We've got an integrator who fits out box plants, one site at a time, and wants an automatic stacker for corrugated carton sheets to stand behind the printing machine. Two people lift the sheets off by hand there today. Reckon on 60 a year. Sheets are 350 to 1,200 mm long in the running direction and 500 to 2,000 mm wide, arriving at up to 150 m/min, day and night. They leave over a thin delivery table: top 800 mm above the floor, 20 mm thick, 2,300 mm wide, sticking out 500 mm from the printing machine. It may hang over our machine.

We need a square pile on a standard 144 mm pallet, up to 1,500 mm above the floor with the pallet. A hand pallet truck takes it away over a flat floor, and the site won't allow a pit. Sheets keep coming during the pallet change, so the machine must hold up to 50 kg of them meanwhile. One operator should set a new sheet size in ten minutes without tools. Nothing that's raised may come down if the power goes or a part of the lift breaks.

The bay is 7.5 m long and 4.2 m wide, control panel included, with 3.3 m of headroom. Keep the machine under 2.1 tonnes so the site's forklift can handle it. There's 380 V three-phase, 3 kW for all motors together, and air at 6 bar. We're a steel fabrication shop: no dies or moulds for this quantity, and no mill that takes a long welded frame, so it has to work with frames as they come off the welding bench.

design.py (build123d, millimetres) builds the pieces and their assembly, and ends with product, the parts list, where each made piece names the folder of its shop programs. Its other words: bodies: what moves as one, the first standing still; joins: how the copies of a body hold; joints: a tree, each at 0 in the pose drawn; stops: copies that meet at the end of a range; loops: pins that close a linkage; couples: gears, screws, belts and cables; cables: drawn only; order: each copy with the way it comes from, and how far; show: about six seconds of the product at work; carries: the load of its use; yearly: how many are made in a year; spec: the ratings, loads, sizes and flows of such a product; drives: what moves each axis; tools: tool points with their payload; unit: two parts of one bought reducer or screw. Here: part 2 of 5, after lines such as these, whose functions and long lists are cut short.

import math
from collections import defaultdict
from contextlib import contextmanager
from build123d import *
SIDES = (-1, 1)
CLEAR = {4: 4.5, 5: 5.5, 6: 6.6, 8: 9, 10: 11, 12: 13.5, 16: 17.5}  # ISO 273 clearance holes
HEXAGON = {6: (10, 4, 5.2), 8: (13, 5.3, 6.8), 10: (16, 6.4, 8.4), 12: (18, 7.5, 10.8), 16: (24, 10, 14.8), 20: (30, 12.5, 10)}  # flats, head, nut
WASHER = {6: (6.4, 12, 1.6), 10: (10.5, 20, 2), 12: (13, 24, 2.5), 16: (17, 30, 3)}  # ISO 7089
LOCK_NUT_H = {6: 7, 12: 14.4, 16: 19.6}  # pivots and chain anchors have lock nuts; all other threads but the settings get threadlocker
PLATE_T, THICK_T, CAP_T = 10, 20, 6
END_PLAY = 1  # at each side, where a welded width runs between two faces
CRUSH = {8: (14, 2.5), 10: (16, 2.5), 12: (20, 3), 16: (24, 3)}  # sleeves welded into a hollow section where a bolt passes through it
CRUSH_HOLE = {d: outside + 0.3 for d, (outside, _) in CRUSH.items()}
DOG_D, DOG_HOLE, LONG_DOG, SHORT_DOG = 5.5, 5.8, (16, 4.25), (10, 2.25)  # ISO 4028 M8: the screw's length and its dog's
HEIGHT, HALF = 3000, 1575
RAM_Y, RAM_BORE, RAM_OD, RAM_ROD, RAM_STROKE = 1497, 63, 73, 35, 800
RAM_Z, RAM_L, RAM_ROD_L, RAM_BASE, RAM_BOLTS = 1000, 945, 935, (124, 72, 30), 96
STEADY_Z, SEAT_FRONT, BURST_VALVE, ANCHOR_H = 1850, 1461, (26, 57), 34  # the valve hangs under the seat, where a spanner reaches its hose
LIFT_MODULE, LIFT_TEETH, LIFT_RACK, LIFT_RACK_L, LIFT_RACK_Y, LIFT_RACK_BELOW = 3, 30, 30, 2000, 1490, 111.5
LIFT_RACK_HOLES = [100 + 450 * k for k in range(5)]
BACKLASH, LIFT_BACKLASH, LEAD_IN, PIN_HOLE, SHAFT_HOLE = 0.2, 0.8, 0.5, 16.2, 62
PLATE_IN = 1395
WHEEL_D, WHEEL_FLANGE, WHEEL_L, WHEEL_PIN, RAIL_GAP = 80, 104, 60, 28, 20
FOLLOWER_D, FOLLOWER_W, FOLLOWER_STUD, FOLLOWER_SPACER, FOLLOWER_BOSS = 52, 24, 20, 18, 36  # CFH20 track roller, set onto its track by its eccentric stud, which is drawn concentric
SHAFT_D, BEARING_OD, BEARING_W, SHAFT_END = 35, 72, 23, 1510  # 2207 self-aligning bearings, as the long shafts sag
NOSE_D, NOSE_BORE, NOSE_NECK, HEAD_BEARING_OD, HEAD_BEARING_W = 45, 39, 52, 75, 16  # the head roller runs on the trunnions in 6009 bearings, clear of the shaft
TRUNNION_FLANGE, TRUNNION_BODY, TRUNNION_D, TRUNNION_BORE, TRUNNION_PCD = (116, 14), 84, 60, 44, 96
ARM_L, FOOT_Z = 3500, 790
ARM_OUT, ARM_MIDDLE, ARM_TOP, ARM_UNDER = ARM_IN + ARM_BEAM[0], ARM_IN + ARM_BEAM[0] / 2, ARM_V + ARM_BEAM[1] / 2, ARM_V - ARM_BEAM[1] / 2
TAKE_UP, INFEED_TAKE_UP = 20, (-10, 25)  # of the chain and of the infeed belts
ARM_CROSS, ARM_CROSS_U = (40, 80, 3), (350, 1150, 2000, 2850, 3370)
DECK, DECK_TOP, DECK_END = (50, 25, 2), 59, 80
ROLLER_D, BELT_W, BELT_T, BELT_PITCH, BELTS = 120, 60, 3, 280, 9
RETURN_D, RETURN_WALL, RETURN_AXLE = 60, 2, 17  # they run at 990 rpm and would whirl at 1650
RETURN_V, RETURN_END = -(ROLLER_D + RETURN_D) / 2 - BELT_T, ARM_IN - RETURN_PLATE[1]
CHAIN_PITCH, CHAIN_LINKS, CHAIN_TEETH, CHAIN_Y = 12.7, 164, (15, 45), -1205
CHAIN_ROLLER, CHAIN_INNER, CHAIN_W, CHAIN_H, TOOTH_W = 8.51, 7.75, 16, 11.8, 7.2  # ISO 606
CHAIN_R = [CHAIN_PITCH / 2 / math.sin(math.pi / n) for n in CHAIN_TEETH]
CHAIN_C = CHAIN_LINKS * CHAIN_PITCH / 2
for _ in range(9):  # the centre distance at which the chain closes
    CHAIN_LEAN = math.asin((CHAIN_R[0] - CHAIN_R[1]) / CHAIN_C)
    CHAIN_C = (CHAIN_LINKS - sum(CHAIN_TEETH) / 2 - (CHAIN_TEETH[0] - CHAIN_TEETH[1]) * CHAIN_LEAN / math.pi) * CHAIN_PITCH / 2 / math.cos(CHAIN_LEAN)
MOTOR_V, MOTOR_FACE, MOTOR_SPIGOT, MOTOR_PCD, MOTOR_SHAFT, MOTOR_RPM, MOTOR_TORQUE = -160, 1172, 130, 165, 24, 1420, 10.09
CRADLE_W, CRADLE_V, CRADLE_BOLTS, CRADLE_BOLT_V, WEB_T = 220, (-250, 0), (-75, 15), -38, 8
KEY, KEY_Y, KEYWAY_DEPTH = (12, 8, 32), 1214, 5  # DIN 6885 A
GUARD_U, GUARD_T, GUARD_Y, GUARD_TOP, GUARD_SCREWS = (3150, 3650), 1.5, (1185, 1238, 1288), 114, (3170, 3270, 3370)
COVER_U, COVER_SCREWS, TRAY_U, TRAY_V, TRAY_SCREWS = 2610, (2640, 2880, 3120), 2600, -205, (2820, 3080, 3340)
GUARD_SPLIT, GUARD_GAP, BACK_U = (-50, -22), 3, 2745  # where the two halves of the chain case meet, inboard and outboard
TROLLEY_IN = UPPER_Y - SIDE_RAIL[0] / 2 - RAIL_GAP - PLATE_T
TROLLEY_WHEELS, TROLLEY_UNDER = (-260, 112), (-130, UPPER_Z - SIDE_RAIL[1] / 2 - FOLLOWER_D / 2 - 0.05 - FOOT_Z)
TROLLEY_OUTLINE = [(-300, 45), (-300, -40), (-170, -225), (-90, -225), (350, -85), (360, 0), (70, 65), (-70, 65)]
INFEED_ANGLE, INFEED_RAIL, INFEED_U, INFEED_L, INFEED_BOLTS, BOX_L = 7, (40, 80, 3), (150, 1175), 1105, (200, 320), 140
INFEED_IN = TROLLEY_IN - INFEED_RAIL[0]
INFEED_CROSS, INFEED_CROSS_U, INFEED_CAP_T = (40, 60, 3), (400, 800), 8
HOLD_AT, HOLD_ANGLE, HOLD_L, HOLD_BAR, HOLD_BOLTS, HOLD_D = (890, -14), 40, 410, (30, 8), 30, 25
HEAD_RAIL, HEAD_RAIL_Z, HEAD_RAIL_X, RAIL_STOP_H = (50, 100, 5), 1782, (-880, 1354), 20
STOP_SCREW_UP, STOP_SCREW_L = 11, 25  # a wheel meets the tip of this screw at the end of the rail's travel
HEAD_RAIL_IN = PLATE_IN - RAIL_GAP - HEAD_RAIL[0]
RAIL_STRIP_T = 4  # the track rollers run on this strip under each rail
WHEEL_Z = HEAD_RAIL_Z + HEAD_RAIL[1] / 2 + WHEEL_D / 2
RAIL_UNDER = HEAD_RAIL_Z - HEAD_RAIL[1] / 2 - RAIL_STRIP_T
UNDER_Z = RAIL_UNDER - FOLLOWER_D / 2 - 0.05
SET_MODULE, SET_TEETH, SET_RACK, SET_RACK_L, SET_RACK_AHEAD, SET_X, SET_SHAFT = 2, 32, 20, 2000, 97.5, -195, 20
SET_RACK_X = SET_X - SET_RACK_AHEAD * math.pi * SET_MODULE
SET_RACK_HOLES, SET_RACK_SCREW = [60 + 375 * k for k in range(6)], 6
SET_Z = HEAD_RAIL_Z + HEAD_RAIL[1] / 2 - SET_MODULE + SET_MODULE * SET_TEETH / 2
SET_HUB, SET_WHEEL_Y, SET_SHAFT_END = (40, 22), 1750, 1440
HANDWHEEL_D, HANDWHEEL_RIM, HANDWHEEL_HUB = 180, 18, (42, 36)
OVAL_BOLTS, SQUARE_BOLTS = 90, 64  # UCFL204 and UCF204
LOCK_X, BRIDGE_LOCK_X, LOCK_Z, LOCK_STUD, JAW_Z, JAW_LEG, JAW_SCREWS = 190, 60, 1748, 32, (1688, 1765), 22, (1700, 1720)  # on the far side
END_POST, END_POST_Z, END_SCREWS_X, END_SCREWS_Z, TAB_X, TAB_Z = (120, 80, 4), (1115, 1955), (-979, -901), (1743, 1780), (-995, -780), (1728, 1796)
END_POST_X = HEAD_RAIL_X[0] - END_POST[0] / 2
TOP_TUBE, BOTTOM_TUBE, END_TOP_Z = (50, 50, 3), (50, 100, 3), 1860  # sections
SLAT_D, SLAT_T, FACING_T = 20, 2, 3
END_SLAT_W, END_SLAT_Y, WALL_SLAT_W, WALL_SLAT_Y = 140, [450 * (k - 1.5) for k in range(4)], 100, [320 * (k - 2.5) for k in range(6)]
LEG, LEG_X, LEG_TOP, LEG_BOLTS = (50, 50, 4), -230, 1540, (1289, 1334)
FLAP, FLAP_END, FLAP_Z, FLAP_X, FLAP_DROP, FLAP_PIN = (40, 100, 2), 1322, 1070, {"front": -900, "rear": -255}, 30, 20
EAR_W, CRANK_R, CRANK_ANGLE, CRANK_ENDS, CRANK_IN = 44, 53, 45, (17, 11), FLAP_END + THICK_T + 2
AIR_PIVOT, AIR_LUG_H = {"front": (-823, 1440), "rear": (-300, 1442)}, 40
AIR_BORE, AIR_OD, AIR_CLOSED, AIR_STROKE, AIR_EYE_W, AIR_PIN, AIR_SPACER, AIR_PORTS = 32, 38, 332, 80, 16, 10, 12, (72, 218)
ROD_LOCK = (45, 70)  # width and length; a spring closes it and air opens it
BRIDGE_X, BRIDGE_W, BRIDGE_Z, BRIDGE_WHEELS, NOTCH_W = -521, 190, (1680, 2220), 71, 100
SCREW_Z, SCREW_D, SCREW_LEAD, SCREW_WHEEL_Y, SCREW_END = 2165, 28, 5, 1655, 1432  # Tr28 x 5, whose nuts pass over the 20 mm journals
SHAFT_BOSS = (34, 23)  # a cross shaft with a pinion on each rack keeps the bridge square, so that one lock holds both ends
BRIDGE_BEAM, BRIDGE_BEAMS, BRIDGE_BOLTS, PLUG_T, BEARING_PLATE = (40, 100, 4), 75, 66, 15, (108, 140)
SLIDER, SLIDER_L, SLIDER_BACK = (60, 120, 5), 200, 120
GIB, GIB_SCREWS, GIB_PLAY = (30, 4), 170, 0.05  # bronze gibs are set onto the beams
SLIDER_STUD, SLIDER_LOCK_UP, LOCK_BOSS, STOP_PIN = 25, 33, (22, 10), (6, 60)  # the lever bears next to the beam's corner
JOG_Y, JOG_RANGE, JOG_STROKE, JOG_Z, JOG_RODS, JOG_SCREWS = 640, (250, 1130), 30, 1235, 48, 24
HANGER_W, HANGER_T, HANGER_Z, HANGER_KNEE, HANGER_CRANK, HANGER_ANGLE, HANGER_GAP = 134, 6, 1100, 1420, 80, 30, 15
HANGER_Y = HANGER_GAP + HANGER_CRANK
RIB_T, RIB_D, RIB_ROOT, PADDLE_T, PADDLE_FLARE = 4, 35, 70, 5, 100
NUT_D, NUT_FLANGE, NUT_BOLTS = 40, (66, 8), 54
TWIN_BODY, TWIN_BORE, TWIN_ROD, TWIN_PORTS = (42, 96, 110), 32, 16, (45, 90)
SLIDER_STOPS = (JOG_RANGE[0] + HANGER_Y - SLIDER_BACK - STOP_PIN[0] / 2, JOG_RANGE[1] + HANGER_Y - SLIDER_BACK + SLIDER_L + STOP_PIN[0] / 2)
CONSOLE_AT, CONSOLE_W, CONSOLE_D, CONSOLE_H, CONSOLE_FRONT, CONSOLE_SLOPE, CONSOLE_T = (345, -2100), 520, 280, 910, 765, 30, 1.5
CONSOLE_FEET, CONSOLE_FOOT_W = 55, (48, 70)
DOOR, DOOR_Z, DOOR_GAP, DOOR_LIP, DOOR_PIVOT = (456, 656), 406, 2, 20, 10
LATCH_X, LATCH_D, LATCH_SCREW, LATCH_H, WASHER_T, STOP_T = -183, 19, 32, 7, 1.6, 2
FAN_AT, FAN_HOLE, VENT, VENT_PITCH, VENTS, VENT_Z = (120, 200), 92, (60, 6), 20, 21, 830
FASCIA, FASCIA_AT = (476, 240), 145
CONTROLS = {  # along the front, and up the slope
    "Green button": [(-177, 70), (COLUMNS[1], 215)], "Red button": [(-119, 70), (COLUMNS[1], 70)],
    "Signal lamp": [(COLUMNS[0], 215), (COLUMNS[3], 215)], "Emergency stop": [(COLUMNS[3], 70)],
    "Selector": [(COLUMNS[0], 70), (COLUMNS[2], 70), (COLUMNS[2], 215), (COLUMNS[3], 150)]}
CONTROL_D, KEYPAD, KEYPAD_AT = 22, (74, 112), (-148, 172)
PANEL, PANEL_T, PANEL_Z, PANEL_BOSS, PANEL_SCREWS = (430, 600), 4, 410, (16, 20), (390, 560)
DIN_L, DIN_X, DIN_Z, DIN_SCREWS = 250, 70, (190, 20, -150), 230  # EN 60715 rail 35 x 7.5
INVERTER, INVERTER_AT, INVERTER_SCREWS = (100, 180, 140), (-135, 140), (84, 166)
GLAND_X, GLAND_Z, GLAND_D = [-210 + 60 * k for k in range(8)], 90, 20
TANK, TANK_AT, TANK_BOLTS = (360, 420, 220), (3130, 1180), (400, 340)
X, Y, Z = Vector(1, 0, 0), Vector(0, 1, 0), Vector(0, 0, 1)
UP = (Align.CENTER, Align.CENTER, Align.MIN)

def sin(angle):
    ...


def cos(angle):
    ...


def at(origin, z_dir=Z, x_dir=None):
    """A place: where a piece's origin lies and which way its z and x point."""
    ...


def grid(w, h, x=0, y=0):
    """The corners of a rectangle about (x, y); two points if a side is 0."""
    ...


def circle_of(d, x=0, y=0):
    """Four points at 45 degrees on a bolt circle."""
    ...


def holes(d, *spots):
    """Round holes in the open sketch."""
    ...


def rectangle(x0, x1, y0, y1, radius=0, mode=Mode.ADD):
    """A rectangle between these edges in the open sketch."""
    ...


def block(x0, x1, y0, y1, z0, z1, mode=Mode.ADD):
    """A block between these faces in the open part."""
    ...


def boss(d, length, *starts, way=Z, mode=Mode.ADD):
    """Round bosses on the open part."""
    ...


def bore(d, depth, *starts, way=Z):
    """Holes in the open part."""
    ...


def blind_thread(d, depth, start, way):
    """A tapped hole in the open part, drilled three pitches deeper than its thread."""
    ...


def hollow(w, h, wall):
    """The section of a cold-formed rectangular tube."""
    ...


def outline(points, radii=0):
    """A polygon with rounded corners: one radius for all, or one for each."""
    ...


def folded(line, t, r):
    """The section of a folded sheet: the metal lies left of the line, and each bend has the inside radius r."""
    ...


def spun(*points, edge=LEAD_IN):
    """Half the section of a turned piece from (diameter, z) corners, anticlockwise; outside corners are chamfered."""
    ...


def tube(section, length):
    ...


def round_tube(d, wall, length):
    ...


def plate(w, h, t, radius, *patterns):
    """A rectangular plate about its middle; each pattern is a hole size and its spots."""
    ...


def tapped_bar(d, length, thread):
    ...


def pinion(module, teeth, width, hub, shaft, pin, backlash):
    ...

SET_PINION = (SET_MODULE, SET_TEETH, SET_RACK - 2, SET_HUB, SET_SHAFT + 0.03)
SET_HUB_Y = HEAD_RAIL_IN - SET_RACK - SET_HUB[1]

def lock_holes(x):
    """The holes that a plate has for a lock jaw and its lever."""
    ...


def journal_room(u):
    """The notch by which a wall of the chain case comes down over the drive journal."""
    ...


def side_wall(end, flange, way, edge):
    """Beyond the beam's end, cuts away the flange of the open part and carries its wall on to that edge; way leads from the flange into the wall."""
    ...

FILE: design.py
def make_chain_guard():
    """The hood over the large sprocket; its section lies in the arm's -y and v."""
    inner, outer, edge = GUARD_Y
    with BuildPart() as guard:
        extrude(folded([(inner, GUARD_TOP), (outer, GUARD_TOP), (outer, ARM_TOP), (edge, ARM_TOP)], GUARD_T, GUARD_T), GUARD_U[1] - GUARD_U[0])
        side_wall(GUARD_U[1], ARM_TOP, 1, GUARD_SPLIT[1] + 1)
        with BuildSketch(Plane((outer, 0, 0), x_dir=Z, z_dir=-X)):
            add(journal_room(GUARD_U[1] - ARM_L))
        extrude(amount=-GUARD_T, mode=Mode.SUBTRACT)
        bore(CLEAR[4], GUARD_T, *[(ARM_MIDDLE, ARM_TOP, GUARD_U[1] - u) for u in GUARD_SCREWS], way=Y)
    return guard.part


def make_chain_cover():
    """It lies over the small sprocket, with one flap down in front of it and one up against the hood; its sizes are the arm's u, v and -y."""
    inner, outer, edge = GUARD_Y
    line = [(COVER_U, TRAY_V + 1), (COVER_U, ARM_TOP), (GUARD_U[0], ARM_TOP), (GUARD_U[0], GUARD_TOP + GUARD_T)]
    with BuildPart() as cover:
        extrude(Plane.XY.offset(inner + 5) * folded(line, GUARD_T, GUARD_T), outer - inner - 7)
        block(COVER_U + 6, GUARD_U[0] - 8, ARM_TOP, ARM_TOP + GUARD_T, inner + GUARD_T, edge)
        bore(CLEAR[4], GUARD_T, *[(u, ARM_TOP, ARM_MIDDLE) for u in COVER_SCREWS], way=Y)
    return cover.part


def make_guard_back():
    """The upper inboard wall; it laps the motor plate and is notched round the cross tubes."""
    low, lap, top, (start, end) = GUARD_SPLIT[0] + 1, GUARD_SPLIT[0] - 20, ARM_TOP + 12, GUARD_U
    w = ARM_CROSS[0] / 2 + GUARD_GAP
    with BuildPart() as back:
        with BuildSketch():
            add(outline([(COVER_U, lap), (BACK_U - 2, lap), (BACK_U - 2, low), (end, low), (end, GUARD_TOP), (start, GUARD_TOP), (start, top), (COVER_U, top)], 2))
            add(journal_room(ARM_L), mode=Mode.SUBTRACT)
            for u in ARM_CROSS_U[-2:]:
                rectangle(u - w, u + w, lap, DECK_TOP - DECK[1] + GUARD_GAP, 4, Mode.SUBTRACT)
        extrude(amount=GUARD_T)
    return back.part


def make_chain_tray():
    """It slides in under both sprockets; its section lies as the guard's does."""
    inner, outer, edge = GUARD_Y
    with BuildPart() as tray:
        extrude(folded([(edge, ARM_UNDER), (outer, ARM_UNDER), (outer, TRAY_V), (inner, TRAY_V)], GUARD_T, GUARD_T), GUARD_U[1] + 1 - TRAY_U)
        side_wall(GUARD_U[1] + 1, ARM_UNDER, -1, GUARD_SPLIT[1])
        bore(CLEAR[4], GUARD_T, *[(ARM_MIDDLE, ARM_UNDER, GUARD_U[1] + 1 - u) for u in TRAY_SCREWS], way=-Y)
    return tray.part


def make_tray_back():
    """The lower inboard wall, from the motor plate on."""
    with BuildPart() as back:
        with BuildSketch():
            rectangle(BACK_U, GUARD_U[1] + 1, TRAY_V, GUARD_SPLIT[0], 2)
        extrude(amount=GUARD_T)
    return back.part


def make_tray_end():
    with BuildPart() as end:
        with BuildSketch():
            rectangle(GUARD_Y[0] - GUARD_T, GUARD_Y[1] + 2 * GUARD_T, TRAY_V - GUARD_T, GUARD_TOP + GUARD_T, 3)
        extrude(amount=-GUARD_T)
    return end.part


# Trolley and infeed

HOLD_SPOTS = [(HOLD_AT[0] + r * cos(HOLD_ANGLE), HOLD_AT[1] + r * sin(HOLD_ANGLE)) for r in (0, HOLD_BOLTS, HOLD_L)]


def make_trolley_plate():
    with BuildPart() as piece:
        with BuildSketch():
            add(outline(TROLLEY_OUTLINE, 15))
            holes(SHAFT_HOLE, (0, 0))
            holes(CLEAR[8], *circle_of(TRUNNION_PCD))
            holes(PIN_HOLE, *[(x, 0) for x in TROLLEY_WHEELS])
            holes(FOLLOWER_STUD, TROLLEY_UNDER)
            holes(CLEAR[12], *[(u * cos(INFEED_ANGLE), -u * sin(INFEED_ANGLE)) for u in INFEED_BOLTS])
        extrude(amount=PLATE_T)
    return piece.part


def make_infeed_rail():
    w = INFEED_RAIL[0]
    with BuildPart() as rail:
        extrude(hollow(*INFEED_RAIL), INFEED_U[1] - BOX_L - INFEED_U[0])
        bore(CRUSH_HOLE[12], w, *[(-w / 2, 0, u - INFEED_U[0]) for u in INFEED_BOLTS], way=X)
        bore(CRUSH_HOLE[8], w, *[(-w / 2, v, u - INFEED_U[0]) for u, v in HOLD_SPOTS[:2]], way=X)
    return rail.part


BOX_SLOT = ((BOX_L + sum(INFEED_TAKE_UP)) / 2, INFEED_TAKE_UP[1] - INFEED_TAKE_UP[0])


def make_take_up_box():
    """The rail's end, in which the tail axle slides"""
    with BuildPart() as box:
        extrude(hollow(*INFEED_RAIL), BOX_L)
        with BuildSketch(Plane((0, 0, BOX_SLOT[0]), x_dir=Z, z_dir=X)):
            SlotCenterToCenter(BOX_SLOT[1], SHAFT_D + 0.2)
        extrude(amount=INFEED_RAIL[0], both=True, mode=Mode.SUBTRACT)
    return box.part


def make_infeed_sleeve():
    return round_tube(*CRUSH[12], INFEED_RAIL[0])


def make_hold_down_sleeve():
    return round_tube(*CRUSH[8], INFEED_RAIL[0])


def make_infeed_cap():
    return plate(*INFEED_RAIL[:2], INFEED_CAP_T, 2 * INFEED_RAIL[2], (CLEAR[10], [(0, 0)]))


def make_infeed_cross_tube():
    return tube(INFEED_CROSS, 2 * INFEED_IN)


def make_infeed_deck_tube():
    return tube(DECK, INFEED_L - 2 * DECK_END)


def make_tail_axle():
    with BuildPart() as axle:
        Cylinder(SHAFT_D / 2, 2 * TROLLEY_IN)
        chamfer(axle.edges().filter_by(GeomType.CIRCLE), LEAD_IN)
        bore(10, SHAFT_D, *[(-SHAFT_D / 2, 0, s * (INFEED_IN + INFEED_RAIL[0] / 2)) for s in SIDES], way=X)
    return axle.part


def make_hold_down_arm():
    with BuildPart() as arm:
        with BuildSketch():
            with Locations((HOLD_L / 2, 0)):
                SlotCenterToCenter(HOLD_L, HOLD_BAR[0])
            holes(CLEAR[8], (0, 0), (HOLD_BOLTS, 0))
            holes(CLEAR[10], (HOLD_L, 0))
        extrude(amount=HOLD_BAR[1])
    return arm.part


def make_hold_down_shaft():
    return tapped_bar(HOLD_D, 2 * TROLLEY_IN, 10)


# Head rails, backstop and front wall

SET_SCREW_Z = HEAD_RAIL_Z + HEAD_RAIL[1] / 2 - SET_RACK + SET_RACK_SCREW


def head_rail(s):
    w, _, wall = HEAD_RAIL
    with BuildPart() as rail:
        extrude(hollow(*HEAD_RAIL), HEAD_RAIL_X[1] - HEAD_RAIL_X[0])
        bore(5, wall, *[(-s * w / 2, SET_SCREW_Z - HEAD_RAIL_Z, SET_RACK_X + x - HEAD_RAIL_X[0]) for x in SET_RACK_HOLES], way=s * X)
    return rail.part


def make_near_head_rail():
    return head_rail(-1)


def make_far_head_rail():
    return head_rail(1)


def make_rail_strip():
    with BuildPart() as strip:
        Box(HEAD_RAIL[0], RAIL_STRIP_T, HEAD_RAIL_X[1] - HEAD_RAIL_X[0], align=UP)
    return strip.part


def make_rail_stop():
    screw = (0, (HEAD_RAIL[1] - RAIL_STOP_H) / 2 + STOP_SCREW_UP)
    return plate(HEAD_RAIL[0], HEAD_RAIL[1] + RAIL_STOP_H, CAP_T, 2 * HEAD_RAIL[2], (CLEAR[8], [screw]))


def make_lock_jaw():
    """It reaches round the rail, and the lever in one leg squeezes the rail against the other; its sizes are the machine's y and z."""
    back, front, floor = HEAD_RAIL_IN - 0.5, PLATE_IN - RAIL_GAP + 2, RAIL_UNDER - 4
    with BuildPart() as jaw:
        with BuildSketch():
            rectangle(back - JAW_LEG, PLATE_IN, *JAW_Z, 3)
            rectangle(back, front, floor, HEAD_RAIL_Z, 5, Mode.SUBTRACT)
        extrude(amount=THICK_T)
        bore(10, PLATE_IN - front, (PLATE_IN, LOCK_Z, THICK_T / 2), way=-X)
        for z in JAW_SCREWS:
            blind_thread(8, 14, (PLATE_IN, z, THICK_T / 2), -X)
    return jaw.part


END_SCREWS = [(x, z) for x in END_SCREWS_X for z in END_SCREWS_Z]


def make_rail_tab():
    with BuildPart() as tab:
        with BuildSketch():
            rectangle(*TAB_X, *TAB_Z, 5)
            holes(8, *END_SCREWS)
        extrude(amount=PLATE_T)
    return tab.part


def make_set_pinion():
    return pinion(*SET_PINION, 6, BACKLASH)


def make_set_shaft():
    """z = 0 is the machine's middle, and the handwheel is at +z."""
    with BuildPart() as shaft:
        boss(SET_SHAFT, SET_SHAFT_END + SET_WHEEL_Y + HANDWHEEL_HUB[1] - 6, (0, 0, -SET_SHAFT_END))
        chamfer(shaft.edges().filter_by(GeomType.CIRCLE), LEAD_IN)
        bore(6, SET_SHAFT, *[(-SET_SHAFT / 2, 0, z) for z in (SET_WHEEL_Y + 8, *(s * (SET_HUB_Y + SET_HUB[1] / 2) for s in SIDES))], way=X)
    return shaft.part


END_POST_L = END_POST_Z[1] - END_POST_Z[0] - 2 * CAP_T


def make_end_post():
    with BuildPart() as upright:
        extrude(hollow(*END_POST), END_POST_L)
        bore(CRUSH_HOLE[8], END_POST[1], *[(x - END_POST_X, -END_POST[1] / 2, z - END_POST_Z[0] - CAP_T) for x, z in END_SCREWS], way=Y)
    return upright.part


def make_end_post_sleeve():
    return round_tube(*CRUSH[8], END_POST[1])


def make_end_post_cap():
    return plate(*END_POST[:2], CAP_T, 2 * END_POST[2])


def make_end_top_tube():
    return tube(TOP_TUBE, 2 * HEAD_RAIL_IN)


def make_end_bottom_tube():
    return tube(BOTTOM_TUBE, 2 * HEAD_RAIL_IN)


def slat(w, length):
    """A shallow channel; its face lies on y = 0 and its edges point to +y."""
    with BuildPart() as channel:
        extrude(folded([(-w / 2, SLAT_D), (-w / 2, 0), (w / 2, 0), (w / 2, SLAT_D)], SLAT_T, SLAT_T), length)
    return channel.part


END_SLAT_L = END_TOP_Z + TOP_TUBE[1] / 2 - END_POST_Z[0] - 20


def make_backstop_slat():
    return slat(END_SLAT_W, END_SLAT_L)


def make_backstop_facing():
    return plate(END_SLAT_W - 10, END_SLAT_L - 20, FACING_T, 5)


def make_wall_slat():
    return slat(WALL_SLAT_W, LEG_TOP - END_POST_Z[0] - 20)


def make_wall_leg():
    with BuildPart() as leg:
        extrude(hollow(*LEG), LEG_TOP - END_POST_Z[0])
        bore(CRUSH_HOLE[10], LEG[1], *[(0, -LEG[1] / 2, z - END_POST_Z[0]) for z in LEG_BOLTS], way=Y)
    return leg.part


def make_leg_sleeve():
    return round_tube(*CRUSH[10], LEG[1])


def make_wall_top_tube():
    return tube(TOP_TUBE, 2 * (PLATE_IN - LEG[1]))


def make_wall_bottom_tube():
    return tube(BOTTOM_TUBE, 2 * (PLATE_IN - LEG[1]))


# Catchers

def make_catcher_ear():
    with BuildPart() as ear:
        with BuildSketch():
            rectangle(-EAR_W / 2, EAR_W / 2, 0, END_POST_Z[0] - FLAP_Z)
            Circle(EAR_W / 2)
            holes(FLAP_PIN + 3, (0, 0))
        extrude(amount=THICK_T)
    return ear.part


def make_cylinder_lug():
    with BuildPart() as lug:
        with BuildSketch():
            root, half = HEAD_RAIL_X[0] - AIR_PIVOT["front"][0], AIR_LUG_H / 2
            add(outline([(root, -half), (15, -half), (15, half), (root, half)], [0, 6, 6, 0]))
            holes(CLEAR[6], (0, 0))
        extrude(amount=PLATE_T)
    return lug.part


def make_catcher_flap():
    with BuildPart() as flap:
        extrude(hollow(*FLAP), 2 * FLAP_END)
        bore(6, FLAP[0], *[(-FLAP[0] / 2, FLAP_DROP, z) for z in (THICK_T / 2, 2 * FLAP_END - THICK_T / 2)], way=X)
    return flap.part


def make_flap_plug():
    w, h = (size - 2 * FLAP[2] - 0.2 for size in FLAP[:2])
    with BuildPart() as plug:
        with BuildSketch():
            RectangleRounded(w, h, 3)
            holes(FLAP_PIN, (0, FLAP_DROP))
        extrude(amount=THICK_T)
        bore(6, w, (-w / 2, FLAP_DROP, THICK_T / 2), way=X)
    return plug.part


def make_flap_journal():
    length = CRANK_IN + PLATE_T - FLAP_END + THICK_T
    with BuildPart() as journal:
        revolve(spun((0, 0), (FLAP_PIN - 0.12, 0), (FLAP_PIN - 0.12, length), (0, length)), Axis.Z)
        bore(6, FLAP_PIN, (-FLAP_PIN / 2, 0, THICK_T / 2), way=X)
    return journal.part


def make_catcher_crank():
    big, small = CRANK_ENDS
    lean = math.degrees(math.asin((big - small) / CRANK_R))
    with BuildPart() as crank:
        with BuildSketch():
            with BuildLine():
                ThreePointArc((big * sin(lean), big * cos(lean)), (-big, 0), (big * sin(lean), -big * cos(lean)))
                Line((big * sin(lean), -big * cos(lean)), (CRANK_R + small * sin(lean), -small * cos(lean)))
                ThreePointArc((CRANK_R + small * sin(lean), -small * cos(lean)), (CRANK_R + small, 0), (CRANK_R + small * sin(lean), small * cos(lean)))
                Line((CRANK_R + small * sin(lean), small * cos(lean)), (big * sin(lean), big * cos(lean)))
            make_face()
            holes(FLAP_PIN, (0, 0))
            holes(CLEAR[6], (CRANK_R, 0))
        extrude(amount=PLATE_T)
    return crank.part


AIR_BUSH_L = AIR_SPACER + AIR_EYE_W + 1


def make_cylinder_bush():
    """A screw clamps its collar to the plate, and the cylinder's eye swings on it."""
    with BuildPart() as bush:
        revolve(spun((6.5, 0), (20, 0), (20, AIR_SPACER), (AIR_PIN - 0.08, AIR_SPACER), (AIR_PIN - 0.08, AIR_BUSH_L), (6.5, AIR_BUSH_L), edge=0.3), Axis.Z)
    return bush.part


# Bridge and side joggers

BRIDGE_BEAM_BOLTS = grid(2 * BRIDGE_BEAMS, BRIDGE_BOLTS, y=SCREW_Z)


def bridge_plate(*own):
    with BuildPart() as piece:
        with BuildSketch():
            rectangle(-BRIDGE_W / 2, BRIDGE_W / 2, *BRIDGE_Z, 8)
            rectangle(-NOTCH_W / 2, NOTCH_W / 2, SCREW_Z - NOTCH_W / 2, SCREW_Z + NOTCH_W, 8, Mode.SUBTRACT)
            holes(CLEAR[10], *BRIDGE_BEAM_BOLTS)
            holes(PIN_HOLE, *grid(2 * BRIDGE_WHEELS, 0, y=WHEEL_Z))
            holes(FOLLOWER_STUD, (0, UNDER_Z))
            for d, spots in own:
                holes(d, *spots)
        extrude(amount=PLATE_T)
    return piece.part


def make_near_bridge_plate():
    return bridge_plate()


def make_far_bridge_plate():
    return bridge_plate(*lock_holes(BRIDGE_LOCK_X))


def make_bearing_plate():
    w, h = BEARING_PLATE
    with BuildPart() as piece:
        with BuildSketch():
            rectangle(-w / 2, w / 2, BRIDGE_BEAM[1] / 2 - h, BRIDGE_BEAM[1] / 2, 3)
            holes(SCREW_D + 8, (0, 0))
            holes(10, *grid(SQUARE_BOLTS, SQUARE_BOLTS))
        extrude(amount=PLATE_T)
    return piece.part


def make_bridge_beam():
    with BuildPart() as beam:
        extrude(hollow(*BRIDGE_BEAM), 2 * PLATE_IN)
        bore(STOP_PIN[0], BRIDGE_BEAM[0], *[(-BRIDGE_BEAM[0] / 2, 0, PLATE_IN + s * y) for s in SIDES for y in SLIDER_STOPS], way=X)
    return beam.part


def make_beam_plug():
    w, h = (size - 2 * BRIDGE_BEAM[2] - 0.2 for size in BRIDGE_BEAM[:2])
    return plate(w, h, PLUG_T, 4, (10, grid(0, BRIDGE_BOLTS)))


def make_bridge_shaft():
    with BuildPart() as shaft:
        Cylinder(SET_SHAFT / 2, 2 * (PLATE_IN - END_PLAY))
        chamfer(shaft.edges().filter_by(GeomType.CIRCLE), LEAD_IN)
        bore(6, SET_SHAFT, *[(-SET_SHAFT / 2, 0, s * (SET_HUB_Y + SET_HUB[1] / 2)) for s in SIDES], way=X)
    return shaft.part


def make_shaft_boss():
    d, seat = SHAFT_BOSS
    return round_tube(d, (d - seat) / 2, THICK_T)


def gib_screws(*walls):
    """Taps these walls of the open slider."""
    for way in walls:
        half = (SLIDER[0] if way.X else SLIDER[1]) / 2
        bore(8, SLIDER[2], *[way * half + Z * (SLIDER_L + i * GIB_SCREWS) / 2 for i in SIDES], way=-way)


def make_slider():
    """It has a gib on all four sides, and guides the jogger."""
    with BuildPart() as slider:
        extrude(hollow(*SLIDER), SLIDER_L)
        gib_screws(X, -X, Y, -Y)
        bore(CLEAR[10], SLIDER[2], (SLIDER[0] / 2, SLIDER_LOCK_UP, SLIDER_L / 2), way=-X)
    return slider.part


def make_floating_slider():
    """It has gibs above and below only, so the two beams need not be parallel."""
    with BuildPart() as slider:
        extrude(hollow(*SLIDER), SLIDER_L)
        gib_screws(Y, -Y)
    return slider.part


def make_gib():
    """It hangs on the dogs of its two set screws; its face lies on z = 0."""
    w, t = GIB
    with BuildPart() as gib:
        Box(SLIDER_L, w, t, align=UP)
        bore(DOG_HOLE, t, *[(x, y, 0) for x, y in grid(GIB_SCREWS, 0)])
    return gib.part


def make_lock_boss():
    return round_tube(LOCK_BOSS[0], (LOCK_BOSS[0] - 10) / 2, LOCK_BOSS[1])


HANGER_BEND = HANGER_KNEE + HANGER_CRANK * cos(HANGER_ANGLE) / sin(HANGER_ANGLE)
SLIDER_FOOT = SCREW_Z - SLIDER[1] / 2


def make_jogger_hanger():
    """x counts outward from the paddle's face, y is the height and z runs with the sheets."""
    line = [(HANGER_Y, SCREW_Z + BRIDGE_BEAM[1] / 2), (HANGER_Y, HANGER_BEND), (HANGER_GAP, HANGER_KNEE), (HANGER_GAP, HANGER_Z)]
    with BuildPart() as hanger:
        extrude(folded(line, HANGER_T, WEB_T), HANGER_W / 2, both=True)
        for i in SIDES:
            block(0, 2 * HANGER_Y, SLIDER_FOOT, HEIGHT, i * (BRIDGE_BEAMS - SLIDER[0] / 2), i * HANGER_W, Mode.SUBTRACT)
        bore(NUT_D + 0.3, HANGER_T, (HANGER_Y, SCREW_Z, 0), way=X)
        bore(SET_SHAFT + 8, HANGER_T, (HANGER_Y, SET_Z, 0), way=X)
        bore(6, HANGER_T, *[(HANGER_Y, y, z) for y, z in grid(NUT_BOLTS, 0, SCREW_Z)], way=X)
        bore(TWIN_ROD + 2, HANGER_T, *[(HANGER_GAP, y, z) for y, z in grid(JOG_RODS, 0, JOG_Z)], way=X)
        bore(CLEAR[6], HANGER_T, *[(HANGER_GAP, y, z) for y, z in grid(0, JOG_SCREWS, JOG_Z)], way=X)
    return hanger.part


def make_hanger_rib():
    shift = HANGER_T * math.tan(math.radians(HANGER_ANGLE / 2))
    low, high = HANGER_GAP + HANGER_T, HANGER_Y + HANGER_T
    edge = [(low, HANGER_Z), (low + RIB_D / 3, HANGER_Z), (low + RIB_D, HANGER_KNEE - 15), (high + RIB_D, HANGER_BEND - 15), (high + RIB_ROOT, SLIDER_FOOT),
            (high, SLIDER_FOOT), (high, HANGER_BEND - shift), (low, HANGER_KNEE - shift)]
    with BuildPart() as rib:
        extrude(outline(edge, [0, 4, 20, 20, 0, 0, WEB_T + HANGER_T, WEB_T]), RIB_T)
    return rib.part

def paddle_blank():
    line = [(PADDLE_FLARE * sin(HANGER_ANGLE), HANGER_KNEE + PADDLE_FLARE * cos(HANGER_ANGLE)), (0, HANGER_KNEE), (0, HANGER_Z)]
    with BuildPart() as blank:
        extrude(folded(line, PADDLE_T, WEB_T), HANGER_W / 2, both=True)
    return blank.part


def make_jogger_paddle():
    with BuildPart() as paddle:
        add(paddle_blank())
        with Locations(*[at((0, y, z), -X) for y, z in grid(JOG_RODS, 0, JOG_Z)]):
            CounterSinkHole(CLEAR[5] / 2, 11.3 / 2, PADDLE_T, 90)  # ISO 10642 M5
    return paddle.part


# Console

SLOPE_RUN = (CONSOLE_H - CONSOLE_FRONT) * cos(CONSOLE_SLOPE) / sin(CONSOLE_SLOPE)
SLOPE = at((0, 0, CONSOLE_FRONT), (0, -sin(CONSOLE_SLOPE), cos(CONSOLE_SLOPE)))
FRONT_LINE = [(CONSOLE_D, CONSOLE_H), (SLOPE_RUN, CONSOLE_H), (0, CONSOLE_FRONT), (0, 0)]
KEYPAD_HOLE = (KEYPAD[0] - 6, KEYPAD[1] - 6)
HINGE_AT, HINGE_Z = (DOOR[0] / 2 - DOOR_PIVOT, DOOR_PIVOT), (DOOR_Z - DOOR[1] / 2 - WASHER_T, DOOR_Z + DOOR[1] / 2 + DOOR_GAP / 2)


def between_feet(w):
    """The cut-out that leaves two tapered feet on a wall of this width."""
    low, high = (w / 2 - foot_w for foot_w in CONSOLE_FOOT_W)
    return outline([(-low, 0), (low, 0), (high, CONSOLE_FEET), (-high, CONSOLE_FEET)])


def control_holes():
    """Cuts the 22 mm holes and the keypad's window through the slope of the open part."""
    with BuildSketch(Plane(SLOPE)) as cuts:
        with Locations(*[spot for spots in CONTROLS.values() for spot in spots]):
            Circle((CONTROL_D + 0.3) / 2)
        with Locations(KEYPAD_AT):
            Rectangle(*KEYPAD_HOLE)
    extrude(cuts.sketch, 2 * CONSOLE_T, both=True, mode=Mode.SUBTRACT)


def make_console_front():
    with BuildPart() as front:
        extrude(Plane.YZ * folded(FRONT_LINE, CONSOLE_T, CONSOLE_T), CONSOLE_W / 2, both=True)
        extrude(Plane.XZ * between_feet(CONSOLE_W), CONSOLE_T, both=True, mode=Mode.SUBTRACT)
        with BuildSketch(Plane.XZ):
            with Locations((0, DOOR_Z)):
                Rectangle(DOOR[0] + 2 * DOOR_GAP, DOOR[1] + 2 * DOOR_GAP)
        extrude(amount=CONSOLE_T, both=True, mode=Mode.SUBTRACT)
        control_holes()
    return front.part


def make_console_shell():
    x, t = CONSOLE_W / 2, CONSOLE_T
    top, knee = t * math.tan(math.radians(CONSOLE_SLOPE / 2)), t * math.tan(math.radians(45 - CONSOLE_SLOPE / 2))
    side = outline([(t, 0), (CONSOLE_D, 0), (CONSOLE_D, CONSOLE_H - t), (SLOPE_RUN + top, CONSOLE_H - t), (t, CONSOLE_FRONT - knee)], [0, 0, 0, 2, 2])
    with BuildPart() as shell:
        extrude(folded([(x, t), (x, CONSOLE_D), (-x, CONSOLE_D), (-x, t)], t, t), CONSOLE_H)
        extrude(Plane.YZ * side, x, both=True, mode=Mode.INTERSECT)
        extrude(Plane.YZ * Pos(CONSOLE_D / 2, 0) * between_feet(CONSOLE_D), x, both=True, mode=Mode.SUBTRACT)
        extrude(Plane.XZ.offset(-CONSOLE_D) * between_feet(CONSOLE_W), t, both=True, mode=Mode.SUBTRACT)
        bore(GLAND_D + 0.3, t, *[(gx, CONSOLE_D, GLAND_Z) for gx in GLAND_X], way=-Y)
        block(x - t, x, *(c + i * FAN_HOLE / 2 for c in FAN_AT for i in SIDES), Mode.SUBTRACT)
        with BuildSketch(Plane.XZ.offset(-CONSOLE_D)):
            with Locations((0, VENT_Z)), GridLocations(VENT_PITCH, 0, VENTS, 1):
                SlotOverall(*VENT, rotation=90)
        extrude(amount=t, mode=Mode.SUBTRACT)
    return shell.part


def make_console_floor():
    return plate(CONSOLE_W - 2 * CONSOLE_T - 0.4, CONSOLE_D - 2 * CONSOLE_T - 0.4, CONSOLE_T, 2, (CLEAR[8], [(HINGE_AT[0], HINGE_AT[1] - CONSOLE_D / 2)]))


def make_console_fascia():
    with BuildPart() as fascia:
        with BuildSketch(Plane(SLOPE)):
            with Locations((0, FASCIA_AT)):
                RectangleRounded(*FASCIA, 4)
        extrude(amount=CONSOLE_T)
        control_holes()
    return fascia.part


def make_console_door():
    h = DOOR[1] / 2
    with BuildPart() as door:
        extrude(Plane.YZ * folded([(DOOR_LIP, h), (0, h), (0, -h), (DOOR_LIP, -h)], CONSOLE_T, CONSOLE_T), DOOR[0] / 2, both=True)
        bore(DOG_D + 0.3, DOOR[1], (*HINGE_AT, -h))
        bore(LATCH_D + 0.5, CONSOLE_T, (LATCH_X, 0, 0), way=Y)
        bore(CLEAR[4], CONSOLE_T, (LATCH_X, 0, LATCH_SCREW), way=Y)
    return door.part


def make_hinge_block():
    with BuildPart() as piece:
        with BuildSketch():
            rectangle(-12, 12, CONSOLE_T - DOOR_PIVOT, 10)
            holes(8, (0, 0))
        extrude(amount=PLATE_T)
    return piece.part


def make_door_stop():
    return plate(24, 120, STOP_T, 2)


def panel_screws():
    """(size, x, z) of the tapped holes in the mounting panel."""
    return [(4, x, z) for x, z in [*grid(*INVERTER_SCREWS, *INVERTER_AT), *[spot for z in DIN_Z for spot in grid(DIN_SCREWS, 0, DIN_X, z)]]]


def make_mounting_panel():
    return plate(*PANEL, PANEL_T, 5, (CLEAR[6], grid(*PANEL_SCREWS)), (4, [(x, z) for _, x, z in panel_screws()]))


def make_panel_boss():
    with BuildPart() as piece:
        Cylinder(PANEL_BOSS[0] / 2, PANEL_BOSS[1], align=UP)
        bore(6, PANEL_BOSS[1], (0, 0, 0))
    return piece.part


# Bought pieces, drawn to their catalogue sizes

def hexagon(d, height):
    """A chamfered hexagon for the thread d, on z = 0."""
    flats = HEXAGON[d][0]
    corner = flats / cos(30)
    bevel = (corner - flats) * 0.4
    with BuildPart() as piece:
        with BuildSketch():
            RegularPolygon(corner / 2, 6)
        extrude(amount=height)
        revolve(spun((0, 0), (flats, 0), (corner + 0.2, bevel), (corner + 0.2, height - bevel), (flats, height), (0, height), edge=0), Axis.Z, mode=Mode.INTERSECT)
    return piece.part


def shank(d, length, top=0):
    """A threaded shank with its point, on the open part."""
    revolve(spun((0, -length), (d - 1.2, -length), (d, 0.6 - length), (d, top), (0, top), edge=0), Axis.Z)


def socket(flats, top, depth):
    """A hexagon socket in the open part."""
    with BuildSketch(Plane.XY.offset(top)) as key:
        RegularPolygon(flats / 2 / cos(30), 6)
    extrude(key.sketch, -depth, mode=Mode.SUBTRACT)


def make_bolt(d, length):
    with BuildPart() as bolt:
        add(hexagon(d, HEXAGON[d][1]))
        shank(d, length)
    return bolt.part


def make_screw(d, length):
    head, key = {4: (7, 3), 5: (8.5, 4), 6: (10, 5), 8: (13, 6), 10: (16, 8)}[d]
    with BuildPart() as screw:
        revolve(spun((0, 0), (head, 0), (head, 0.9 * d), (0.9 * head, d), (0, d), edge=0), Axis.Z)
        shank(d, length)
        socket(key, d, 0.55 * d)
    return screw.part


def make_countersunk_screw():
    with BuildPart() as screw:
        revolve(spun((0, -3.1), (5, -3.1), (11.2, 0), (0, 0), edge=0), Axis.Z)
        shank(5, 12)
        socket(3, 0, 2.2)
    return screw.part


def make_set_screw(d, length):
    with BuildPart() as screw:
        shank(d, length)
        socket(d / 2, 0, 0.45 * d)
    return screw.part


def make_dog_screw(length, dog):
    """M8; its dog point lies under z = 0."""
    with BuildPart() as screw:
        revolve(spun((0, -dog), (DOG_D, -dog), (DOG_D, 0), (8, 0), (8, length - dog), (0, length - dog), edge=0.4), Axis.Z)
        socket(4, length - dog, 4)
    return screw.part


def make_nylon_washer():
    return round_tube(12, 2.8, WASHER_T)


def make_nut(d):
    with BuildPart() as nut:
        add(hexagon(d, HEXAGON[d][2]))
        bore(d, 2 * d, (0, 0, 0))
    return nut.part


def make_lock_nut(d):
    flats, _, height = HEXAGON[d]
    with BuildPart() as nut:
        add(hexagon(d, height))
        revolve(spun((0, height), (0.94 * flats, height), (0.8 * flats, LOCK_NUT_H[d]), (0, LOCK_NUT_H[d]), edge=0), Axis.Z)
        bore(d, 2 * d, (0, 0, 0))
    return nut.part


def make_washer(d):
    hole, outside, t = WASHER[d]
    return round_tube(outside, (outside - hole) / 2, t)


def make_spring_pin(d, length):
    """As it sits, squeezed into its hole"""
    with BuildPart() as pin:
        Cylinder(d / 2, length)
        Cylinder(0.3 * d, length, mode=Mode.SUBTRACT)
        block(0, d, -0.4, 0.4, -length, length, Mode.SUBTRACT)
    return pin.part


def make_key():
    with BuildPart() as key:
        with BuildSketch():
            SlotOverall(KEY[2], KEY[0])
        extrude(amount=KEY[1])
    return key.part


def make_tube_plug(w, h, wall):
    """A ribbed plug; the tube's end lies on z = 0."""
    with BuildPart() as plug:
        for inset, z, height, mode in ((0, 0, 3, Mode.ADD), (wall + 1.2, -17, 17, Mode.ADD), *[(wall, -4 * k, 1, Mode.ADD) for k in range(1, 5)], (wall + 2.8, -17, 17, Mode.SUBTRACT)):
            with BuildSketch(Plane.XY.offset(z)):
                RectangleRounded(w - 2 * inset, h - 2 * inset, max(2 * wall - inset, 0.5))
            extrude(amount=height, mode=mode)
    return plug.part


def make_bush(d, outside, length):
    """As it sits in its H7 seat; it is sold 0.04 to 0.1 larger"""
    return round_tube(outside, (outside - d) / 2, length)


def make_bearing_inner_ring():
    with BuildPart() as inner:
        revolve(spun((SHAFT_D, 0), (45.3, 0), (45.3, 4), (42.3, 4), (42.3, BEARING_W - 4), (45.3, BEARING_W - 4), (45.3, BEARING_W), (SHAFT_D, BEARING_W), edge=0), Axis.Z)
    return inner.part


def make_bearing_outer_ring():
    with BuildPart() as outer:
        revolve(spun((45.4, 0.6), (63, 0.6), (63, 0), (BEARING_OD, 0), (BEARING_OD, BEARING_W), (63, BEARING_W), (63, BEARING_W - 0.6), (45.4, BEARING_W - 0.6),
                     (45.4, BEARING_W - 4.05), (42.4, BEARING_W - 4.05), (42.4, 4.05), (45.4, 4.05), edge=0), Axis.Z)  # with its balls and seals
    return outer.part


def make_head_bearing_inner_ring():
    w = HEAD_BEARING_W
    with BuildPart() as inner:
        revolve(spun((NOSE_D, 0), (54.7, 0), (54.7, 4), (51.7, 4), (51.7, w - 4), (54.7, w - 4), (54.7, w), (NOSE_D, w), edge=0), Axis.Z)
    return inner.part


def make_head_bearing_outer_ring():
    w = HEAD_BEARING_W
    with BuildPart() as outer:
        revolve(spun((54.8, 0.6), (61, 0.6), (61, 0), (HEAD_BEARING_OD, 0), (HEAD_BEARING_OD, w), (61, w), (61, w - 0.6), (54.8, w - 0.6),
                     (54.8, w - 4.05), (51.8, w - 4.05), (51.8, 4.05), (54.8, 4.05), edge=0), Axis.Z)  # with its balls and seals
    return outer.part


def make_track_roller():
    top = FOLLOWER_W + 0.8
    with BuildPart() as roller:
        revolve(spun((0, 0), (36, 0), (36, 0.8), (FOLLOWER_D, 0.8), (FOLLOWER_D, top), (38, top), (38, top - 1), (35, top - 1), (35, top + 0.8), (0, top + 0.8), edge=0), Axis.Z)
        shank(FOLLOWER_STUD, 40.5)
        socket(8, top + 0.8, 6)
    return roller.part


def flange_unit(base, bolts):
    with BuildPart() as housing:
        extrude(base, 12)
        revolve(spun((0, 12), (58, 12), (54, 25.5), (0, 25.5), edge=0), Axis.Z)
        bore(29.7, 26, (0, 0, 0))
        bore(12, 12, *[(x, y, 0) for x, y in bolts])
    return housing.part


def make_oval_bearing_housing():
    lean = math.degrees(math.asin((30 - 11.5) / (OVAL_BOLTS / 2)))
    far, wide = (30 / sin(lean), 30 / cos(lean))
    return flange_unit(outline([(0, -far), (wide, 0), (0, far), (-wide, 0)], [11.5, 29.9, 11.5, 29.9]), grid(0, OVAL_BOLTS))


def make_square_bearing_housing():
    return flange_unit(outline([(-43, -43), (43, -43), (43, 43), (-43, 43)], 10), grid(SQUARE_BOLTS, SQUARE_BOLTS))


def make_bearing_insert():
    with BuildPart() as insert:
        boss(29.6, 31, (0, 0, 2.3))
        bore(SET_SHAFT, 40, (0, 0, 0))
        bore(6, 20, (0, 0, 29.3), way=X)
    return insert.part


def make_ram_barrel():
    w, d, h = RAM_BASE
    with BuildPart() as barrel:
        Box(w, d, h, align=UP)
        boss(RAM_OD, RAM_L, (0, 0, 0))
        boss(BURST_VALVE[0], BURST_VALVE[1] - 12, (0, 0, 0), way=-Z)  # hose-burst valve
        boss(20, BURST_VALVE[1], (0, 0, 0), way=-Z)  # its G3/8 port
        bore(RAM_BORE, RAM_STROKE + 50, (0, 0, h))
        bore(RAM_ROD + 0.1, RAM_L, (0, 0, h))
        bore(12, 24, *[(x, y, 0) for x, y in grid(RAM_BOLTS, 0)])
    return barrel.part


def make_ram_rod():
    """Its shoulder lies on z = 0."""
    with BuildPart() as rod:
        revolve(spun((0, -RAM_ROD_L), (RAM_BORE - 0.1, -RAM_ROD_L), (RAM_BORE - 0.1, 50 - RAM_ROD_L), (RAM_ROD, 50 - RAM_ROD_L), (RAM_ROD, 0), (24, 0), (24, 28), (0, 28), edge=0), Axis.Z)
    return rod.part


def make_chain_anchor():
    with BuildPart() as anchor:
        block(-11, 11, -9, 9, 0, ANCHOR_H)
        shank(12, 40)
    return anchor.part


def rack(module, size, length):
    """Along x, with its back on y = 0 and a tooth gap half a pitch from its start."""
    pitch, slope = math.pi * module, math.tan(math.radians(20))
    top, root = (pitch / 4 + BACKLASH / 4 + depth * module * slope for depth in (1, -1.25))
    edge = [(pitch * (k + 0.5) + x, y) for k in range(int(length / pitch)) for x, y in ((-top, size), (-root, size - 2.25 * module), (root, size - 2.25 * module), (top, size))]
    return outline([(0, 0), (length, 0), (length, size), *edge[::-1], (0, size)])


def make_lift_rack():
    with BuildPart() as bar:
        extrude(rack(LIFT_MODULE, LIFT_RACK, LIFT_RACK_L), LIFT_RACK / 2, both=True)
        bore(8, 18, *[(x, 0, 0) for x in LIFT_RACK_HOLES], way=Y)
    return bar.part


def make_set_rack():
    with BuildPart() as bar:
        extrude(rack(SET_MODULE, SET_RACK, SET_RACK_L), SET_RACK / 2, both=True)
        bore(CLEAR[5], SET_RACK, *[(x, SET_RACK_SCREW, -SET_RACK / 2) for x in SET_RACK_HOLES])
    return bar.part


def make_belt(length):
    with BuildPart() as belt:
        with BuildSketch():
            with Locations((length / 2, 0)):
                SlotCenterToCenter(length, ROLLER_D + 2 * BELT_T)
                SlotCenterToCenter(length, ROLLER_D, mode=Mode.SUBTRACT)
        extrude(amount=BELT_W / 2, both=True)
    return belt.part


def make_return_roller():
    half = RETURN_END - 3
    with BuildPart() as roller:
        Cylinder(RETURN_D / 2, 2 * half)
        Cylinder(RETURN_D / 2 - RETURN_WALL, 2 * (half - 20), mode=Mode.SUBTRACT)  # between its bearings
        Cylinder(RETURN_AXLE / 2 + 0.05, 2 * half, mode=Mode.SUBTRACT)
    return roller.part


def make_return_axle():
    with BuildPart() as axle:
        Cylinder(RETURN_AXLE / 2, 2 * RETURN_END)
        for s in SIDES:
            boss(RETURN_AXLE + 7, 1.2, (0, 0, s * (RETURN_END - 2.9)), way=s * Z)  # circlip
            bore(8, 18, (0, 0, s * RETURN_END), way=-s * Z)
    return axle.part


def make_motor():
    with BuildPart() as motor:
        revolve(spun((0, -283), (140, -283), (174, -262), (174, -200), (150, -200), (150, -45), (137, -35), (137, -11),
                     (200, -11), (200, 0), (MOTOR_SPIGOT, 0), (MOTOR_SPIGOT, 3.5), (0, 3.5), edge=0), Axis.Z)
        with BuildSketch(Plane.XY.offset(-200)):
            with PolarLocations(80, 24):
                Rectangle(14, 3)  # fins
        extrude(amount=150)
        block(60, 134, -49, 49, -150, -52)  # terminal box
        bore(25.1, 260, (0, 0, 3.5), way=-Z)
        bore(100, 120, (0, 0, -180))
        bore(12, 11, *[(x, y, -11) for x, y in circle_of(MOTOR_PCD)])
    return motor.part


def make_motor_rotor():
    with BuildPart() as rotor:
        revolve(spun((0, -256), (25, -256), (25, -179), (99, -179), (99, -61), (25, -61), (25, 0), (MOTOR_SHAFT, 0), (MOTOR_SHAFT, 50), (0, 50), edge=0), Axis.Z)
        block(0, 15, -4, 4, 8, 48)  # its key
    return rotor.part


def make_sprocket(k, shaft, key, hub):
    """08B-1, with a tooth gap on +x and its hub along +z."""
    r, seat = CHAIN_R[k], CHAIN_ROLLER / 2 + 0.1
    with BuildPart() as sprocket:
        with BuildSketch(Plane.XY.offset(-TOOTH_W / 2)):
            Circle(r + 2.6)
            with PolarLocations(r, CHAIN_TEETH[k]):
                Circle(seat, mode=Mode.SUBTRACT)
                Polygon((-1.5, -seat + 0.3), (4, -seat - 2.4), (4, seat + 2.4), (-1.5, seat - 0.3), align=None, mode=Mode.SUBTRACT)
        extrude(amount=TOOTH_W)
        boss(hub, 28, (0, 0, -TOOTH_W / 2))
        bore(shaft, 40, (0, 0, -10))
        block(0, shaft / 2 + 3.3, -key / 2, key / 2, -10, 30, Mode.SUBTRACT)
        bore(6, hub, (0, 0, 16), way=Y)
    return sprocket.part


def chain_pins():
    """The chain's pins, from the top of the small sprocket at the origin toward the large one on +x."""
    (n1, n2), (r1, r2), a = CHAIN_TEETH, CHAIN_R, CHAIN_LEAN
    run, wrap = CHAIN_C * math.cos(a) / CHAIN_PITCH, n2 * (0.5 - a / math.pi)
    pins = []
    for k in range(CHAIN_LINKS):
        if k < run:
            pins.append(Vector(r1 * math.sin(a), r1 * math.cos(a)) + Vector(math.cos(a), -math.sin(a)) * k * CHAIN_PITCH)
        elif k < run + wrap:
            pins.append(Vector(CHAIN_C, 0) + Vector(0, r2).rotate(Axis.Z, -math.degrees(a) - (k - run) * 360 / n2))
        elif k < 2 * run + wrap:
            pins.append(Vector(CHAIN_C + r2 * math.sin(a), -r2 * math.cos(a)) - Vector(math.cos(a), math.sin(a)) * (k - run - wrap) * CHAIN_PITCH)
        else:
            pins.append(Vector(0, -r1).rotate(Axis.Z, math.degrees(a) - (k - 2 * run - wrap) * 360 / n1))
    return pins


def make_drive_chain():
    """Two bands of link plates with the rollers between them"""
    pins = chain_pins()
    outward = [Z.cross((after - before).normalized()) for before, after in zip([pins[-1], *pins], [*pins[1:], pins[0]])]
    with BuildPart() as chain:
        for z in (-CHAIN_W / 2, CHAIN_INNER / 2):
            with BuildSketch(Plane.XY.offset(z)):
                add(outline([tuple(p + n * CHAIN_H / 2)[:2] for p, n in zip(pins, outward)]))
                add(outline([tuple(p - n * CHAIN_H / 2)[:2] for p, n in zip(pins, outward)]), mode=Mode.SUBTRACT)
            extrude(amount=(CHAIN_W - CHAIN_INNER) / 2)
        with Locations(*pins):
            Cylinder(CHAIN_ROLLER / 2, CHAIN_INNER)
    return chain.part


def make_handwheel():
    (d, length), r = HANDWHEEL_HUB, (HANDWHEEL_D - HANDWHEEL_RIM) / 2
    with BuildPart() as wheel:
        with Locations((0, 0, length - 10)):
            Torus(r, HANDWHEEL_RIM / 2)
            with PolarLocations(r - 6, 18):
                Cylinder(6, 9)  # finger grips
        with BuildSketch(Plane.XY.offset(length - 14)):
            with PolarLocations(0, 3, 30):
                Polygon((0, -15), (r, -6), (r, 6), (0, 15), align=None)
        extrude(amount=8)
        revolve(spun((0, 0), (d, 0), (d, length - 3), (d - 10, length), (0, length), edge=0), Axis.Z)
        bore(SET_SHAFT + 0.03, length - 5, (0, 0, 0))
        bore(6, d, (-d / 2, 0, 8), way=X)
    return wheel.part


def make_clamping_lever(stud):
    with BuildPart() as lever:
        revolve(spun((0, 0), (16, 0), (16, 10), (22, 12), (20, 36), (0, 38), edge=0), Axis.Z)
        extrude(Plane.XZ * outline([(0, 20), (78, 46), (78, 54), (0, 34)], [0, 3, 3, 0]), 5.5, both=True)
        shank(10, stud)
    return lever.part


def make_lead_screw():
    """z = 0 is the machine's middle, and the handwheel is at +z."""
    end, journal = SCREW_WHEEL_Y + HANDWHEEL_HUB[1] - 6, PLATE_IN + 2.3
    with BuildPart() as screw:
        revolve(spun((0, -SCREW_END), (SET_SHAFT, -SCREW_END), (SET_SHAFT, -journal), (SCREW_D, -journal), (SCREW_D, journal), (SET_SHAFT, journal), (SET_SHAFT, end), (0, end)), Axis.Z)
        bore(6, SET_SHAFT, (-SET_SHAFT / 2, 0, SCREW_WHEEL_Y + 8), way=X)
    return screw.part


def make_lead_nut():
    d, t = NUT_FLANGE
    with BuildPart() as nut:
        revolve(spun((SCREW_D + 0.1, -32), (NUT_D, -32), (NUT_D, 0), (d, 0), (d, t), (SCREW_D + 0.1, t)), Axis.Z)
        bore(CLEAR[6], t, *[(x, y, 0) for x, y in grid(0, NUT_BOLTS)])
    return nut.part


def make_twin_cylinder():
    """Its front face lies on z = 0, and the rods leave toward -z."""
    w, h, length = TWIN_BODY
    rods = grid(0, JOG_RODS)
    with BuildPart() as body:
        with BuildSketch():
            RectangleRounded(w, h, 3)
        extrude(amount=length)
        bore(TWIN_BORE, JOG_STROKE + 25, *[(x, y, 40) for x, y in rods])
        bore(TWIN_ROD + 0.1, 40, *[(x, y, 0) for x, y in rods])
        bore(TWIN_BORE + 2, 3, *[(x, y, length - 3) for x, y in rods])  # end caps
        bore(6, 14, *[(x, y, 0) for x, y in grid(JOG_SCREWS, 0)])
        boss(12, 12, *[(0, h / 2, z) for z in TWIN_PORTS], way=Y)  # throttled push-in ports
    return body.part


def make_twin_rod():
    tip, piston = PADDLE_T - HANGER_GAP - HANGER_T, 40 + JOG_STROKE
    with BuildPart() as rod:
        revolve(spun((0, tip), (TWIN_ROD, tip), (TWIN_ROD, piston), (TWIN_BORE - 0.1, piston), (TWIN_BORE - 0.1, piston + 25), (0, piston + 25), edge=0), Axis.Z)
        bore(5, 12, (0, 0, tip))
    return rod.part


def make_air_barrel():
    """Its pivot lies along y at the origin, the rod leaves along +z and the ports face +x."""
    with BuildPart() as barrel:
        revolve(spun((0, 22), (AIR_OD, 22), (AIR_OD, 42), (AIR_OD - 2, 42), (AIR_OD - 2, 168), (AIR_OD, 168), (AIR_OD, 190), (24, 190), (24, 212), (0, 212), edge=0), Axis.Z)
        block(-12, 12, -AIR_EYE_W / 2, AIR_EYE_W / 2, 0, 22)
        boss(24, AIR_EYE_W, (0, -AIR_EYE_W / 2, 0), way=Y)
        block(-ROD_LOCK[0] / 2, ROD_LOCK[0] / 2, -ROD_LOCK[0] / 2, ROD_LOCK[0] / 2, 190, 190 + ROD_LOCK[1])  # rod lock
        block(0, AIR_OD / 2 + 6, -8, 8, 26, 228)  # air bar with the shuttle valve, which opens the lock while either port has air
        boss(12, AIR_OD / 2 + 14, *[(0, 0, z) for z in AIR_PORTS], way=X)
        bore(AIR_BORE, AIR_STROKE + 30, (0, 0, 50))
        bore(12.1, 170 + ROD_LOCK[1], (0, 0, 50))
        bore(AIR_PIN, AIR_EYE_W, (0, -AIR_EYE_W / 2, 0), way=Y)
    return barrel.part


def make_air_rod():
    """Its eye lies along y at the origin."""
    piston = 50 - AIR_CLOSED
    with BuildPart() as rod:
        revolve(spun((0, piston), (AIR_BORE - 0.1, piston), (AIR_BORE - 0.1, piston + 30), (12, piston + 30), (12, -45), (16, -45), (15, -10), (0, -10), edge=0), Axis.Z)
        boss(28, AIR_EYE_W, (0, -AIR_EYE_W / 2, 0), way=Y)
        bore(AIR_PIN, AIR_EYE_W, (0, -AIR_EYE_W / 2, 0), way=Y)
    return rod.part


def make_power_unit():
    w, d, h = TANK
    with BuildPart() as unit:
        with BuildSketch():
            RectangleRounded(w + 70, d, 8)
            holes(CLEAR[10], *grid(*TANK_BOLTS))
        extrude(amount=5)
        with BuildSketch():
            RectangleRounded(w, d, 12)
        extrude(amount=h)
        block(-w / 2 + 3, w / 2 - 3, -d / 2 + 12, d / 2 - 12, 5, h - 6, Mode.SUBTRACT)
        block(0, 140, -150, -20, h, h + 30)  # motor feet
        boss(176, 280, (70, -200, h + 100), way=Y)  # motor
        boss(120, 60, (70, 80, h + 100), way=Y)  # bell housing
        block(30, 110, 140, 200, h, h + 135)  # gear pump
        block(25, 115, -130, -40, h + 180, h + 225)  # terminal box
        boss(22, 20, (70, -150, h + 205), way=Y)
        block(-150, -60, 60, 170, h, h + 80)  # manifold with relief valve, pilot check valve and lowering throttle
        block(-128, -82, 80, 150, h + 80, h + 130)  # size 6 solenoid valve
        boss(42, 190, (-105, 20, h + 106), way=Y)
        block(-119, -91, 28, 56, h + 120, h + 155)  # its plug
        boss(14, 12, (-105, 16, h + 143), way=Y)
        boss(20, 25, (-150, 90, h + 40), (-150, 140, h + 40), way=-X)  # G3/8 ports
        boss(24, 40, (-60, 150, h + 40), way=X)  # pressure switch in the rams' line
        boss(50, 45, (-110, -140, h))  # filler and breather
        boss(12, 60, (-110, -20, h))
        boss(63, 28, (-110, -34, h + 85), way=Y)  # gauge
    return unit.part


def make_duct(size, length, slots=False, outlet=None):
    """Along z, with its back on y = 0; at the outlet two fingers are broken out for a cable."""
    with BuildPart() as duct:
        with BuildSketch():
            rectangle(-size / 2, size / 2, 0, size, 1.5)
            rectangle(1.5 - size / 2, size / 2 - 1.5, 1.5, size - 1.5, mode=Mode.SUBTRACT)
        extrude(amount=length)
        if slots:
            with BuildSketch(Plane.YZ):
                with Locations((size / 2, length / 2)):
                    with GridLocations(0, 25, 1, int(length / 25) - 1):
                        Rectangle(size - 12, 8)
            extrude(amount=size, both=True, mode=Mode.SUBTRACT)
        if outlet:
            block(0, size, 2, size - 6, outlet - 44, outlet + 14, Mode.SUBTRACT)
    return duct.part


def housing(w, h, d, screws, hole, ear=None):
    """A device's case on z = 0 with its mounting holes, which are sunk down to ears of that thickness."""
    with BuildPart() as case:
        with BuildSketch():
            RectangleRounded(w, h, 3)
        extrude(amount=d)
        chamfer(case.edges().group_by(Axis.Z)[-1], 1.5)
        for x, y in screws:
            bore(CLEAR[hole], d, (x, y, 0))
            if ear:
                bore(2 * hole + 1, d, (x, y, ear))
    return case.part
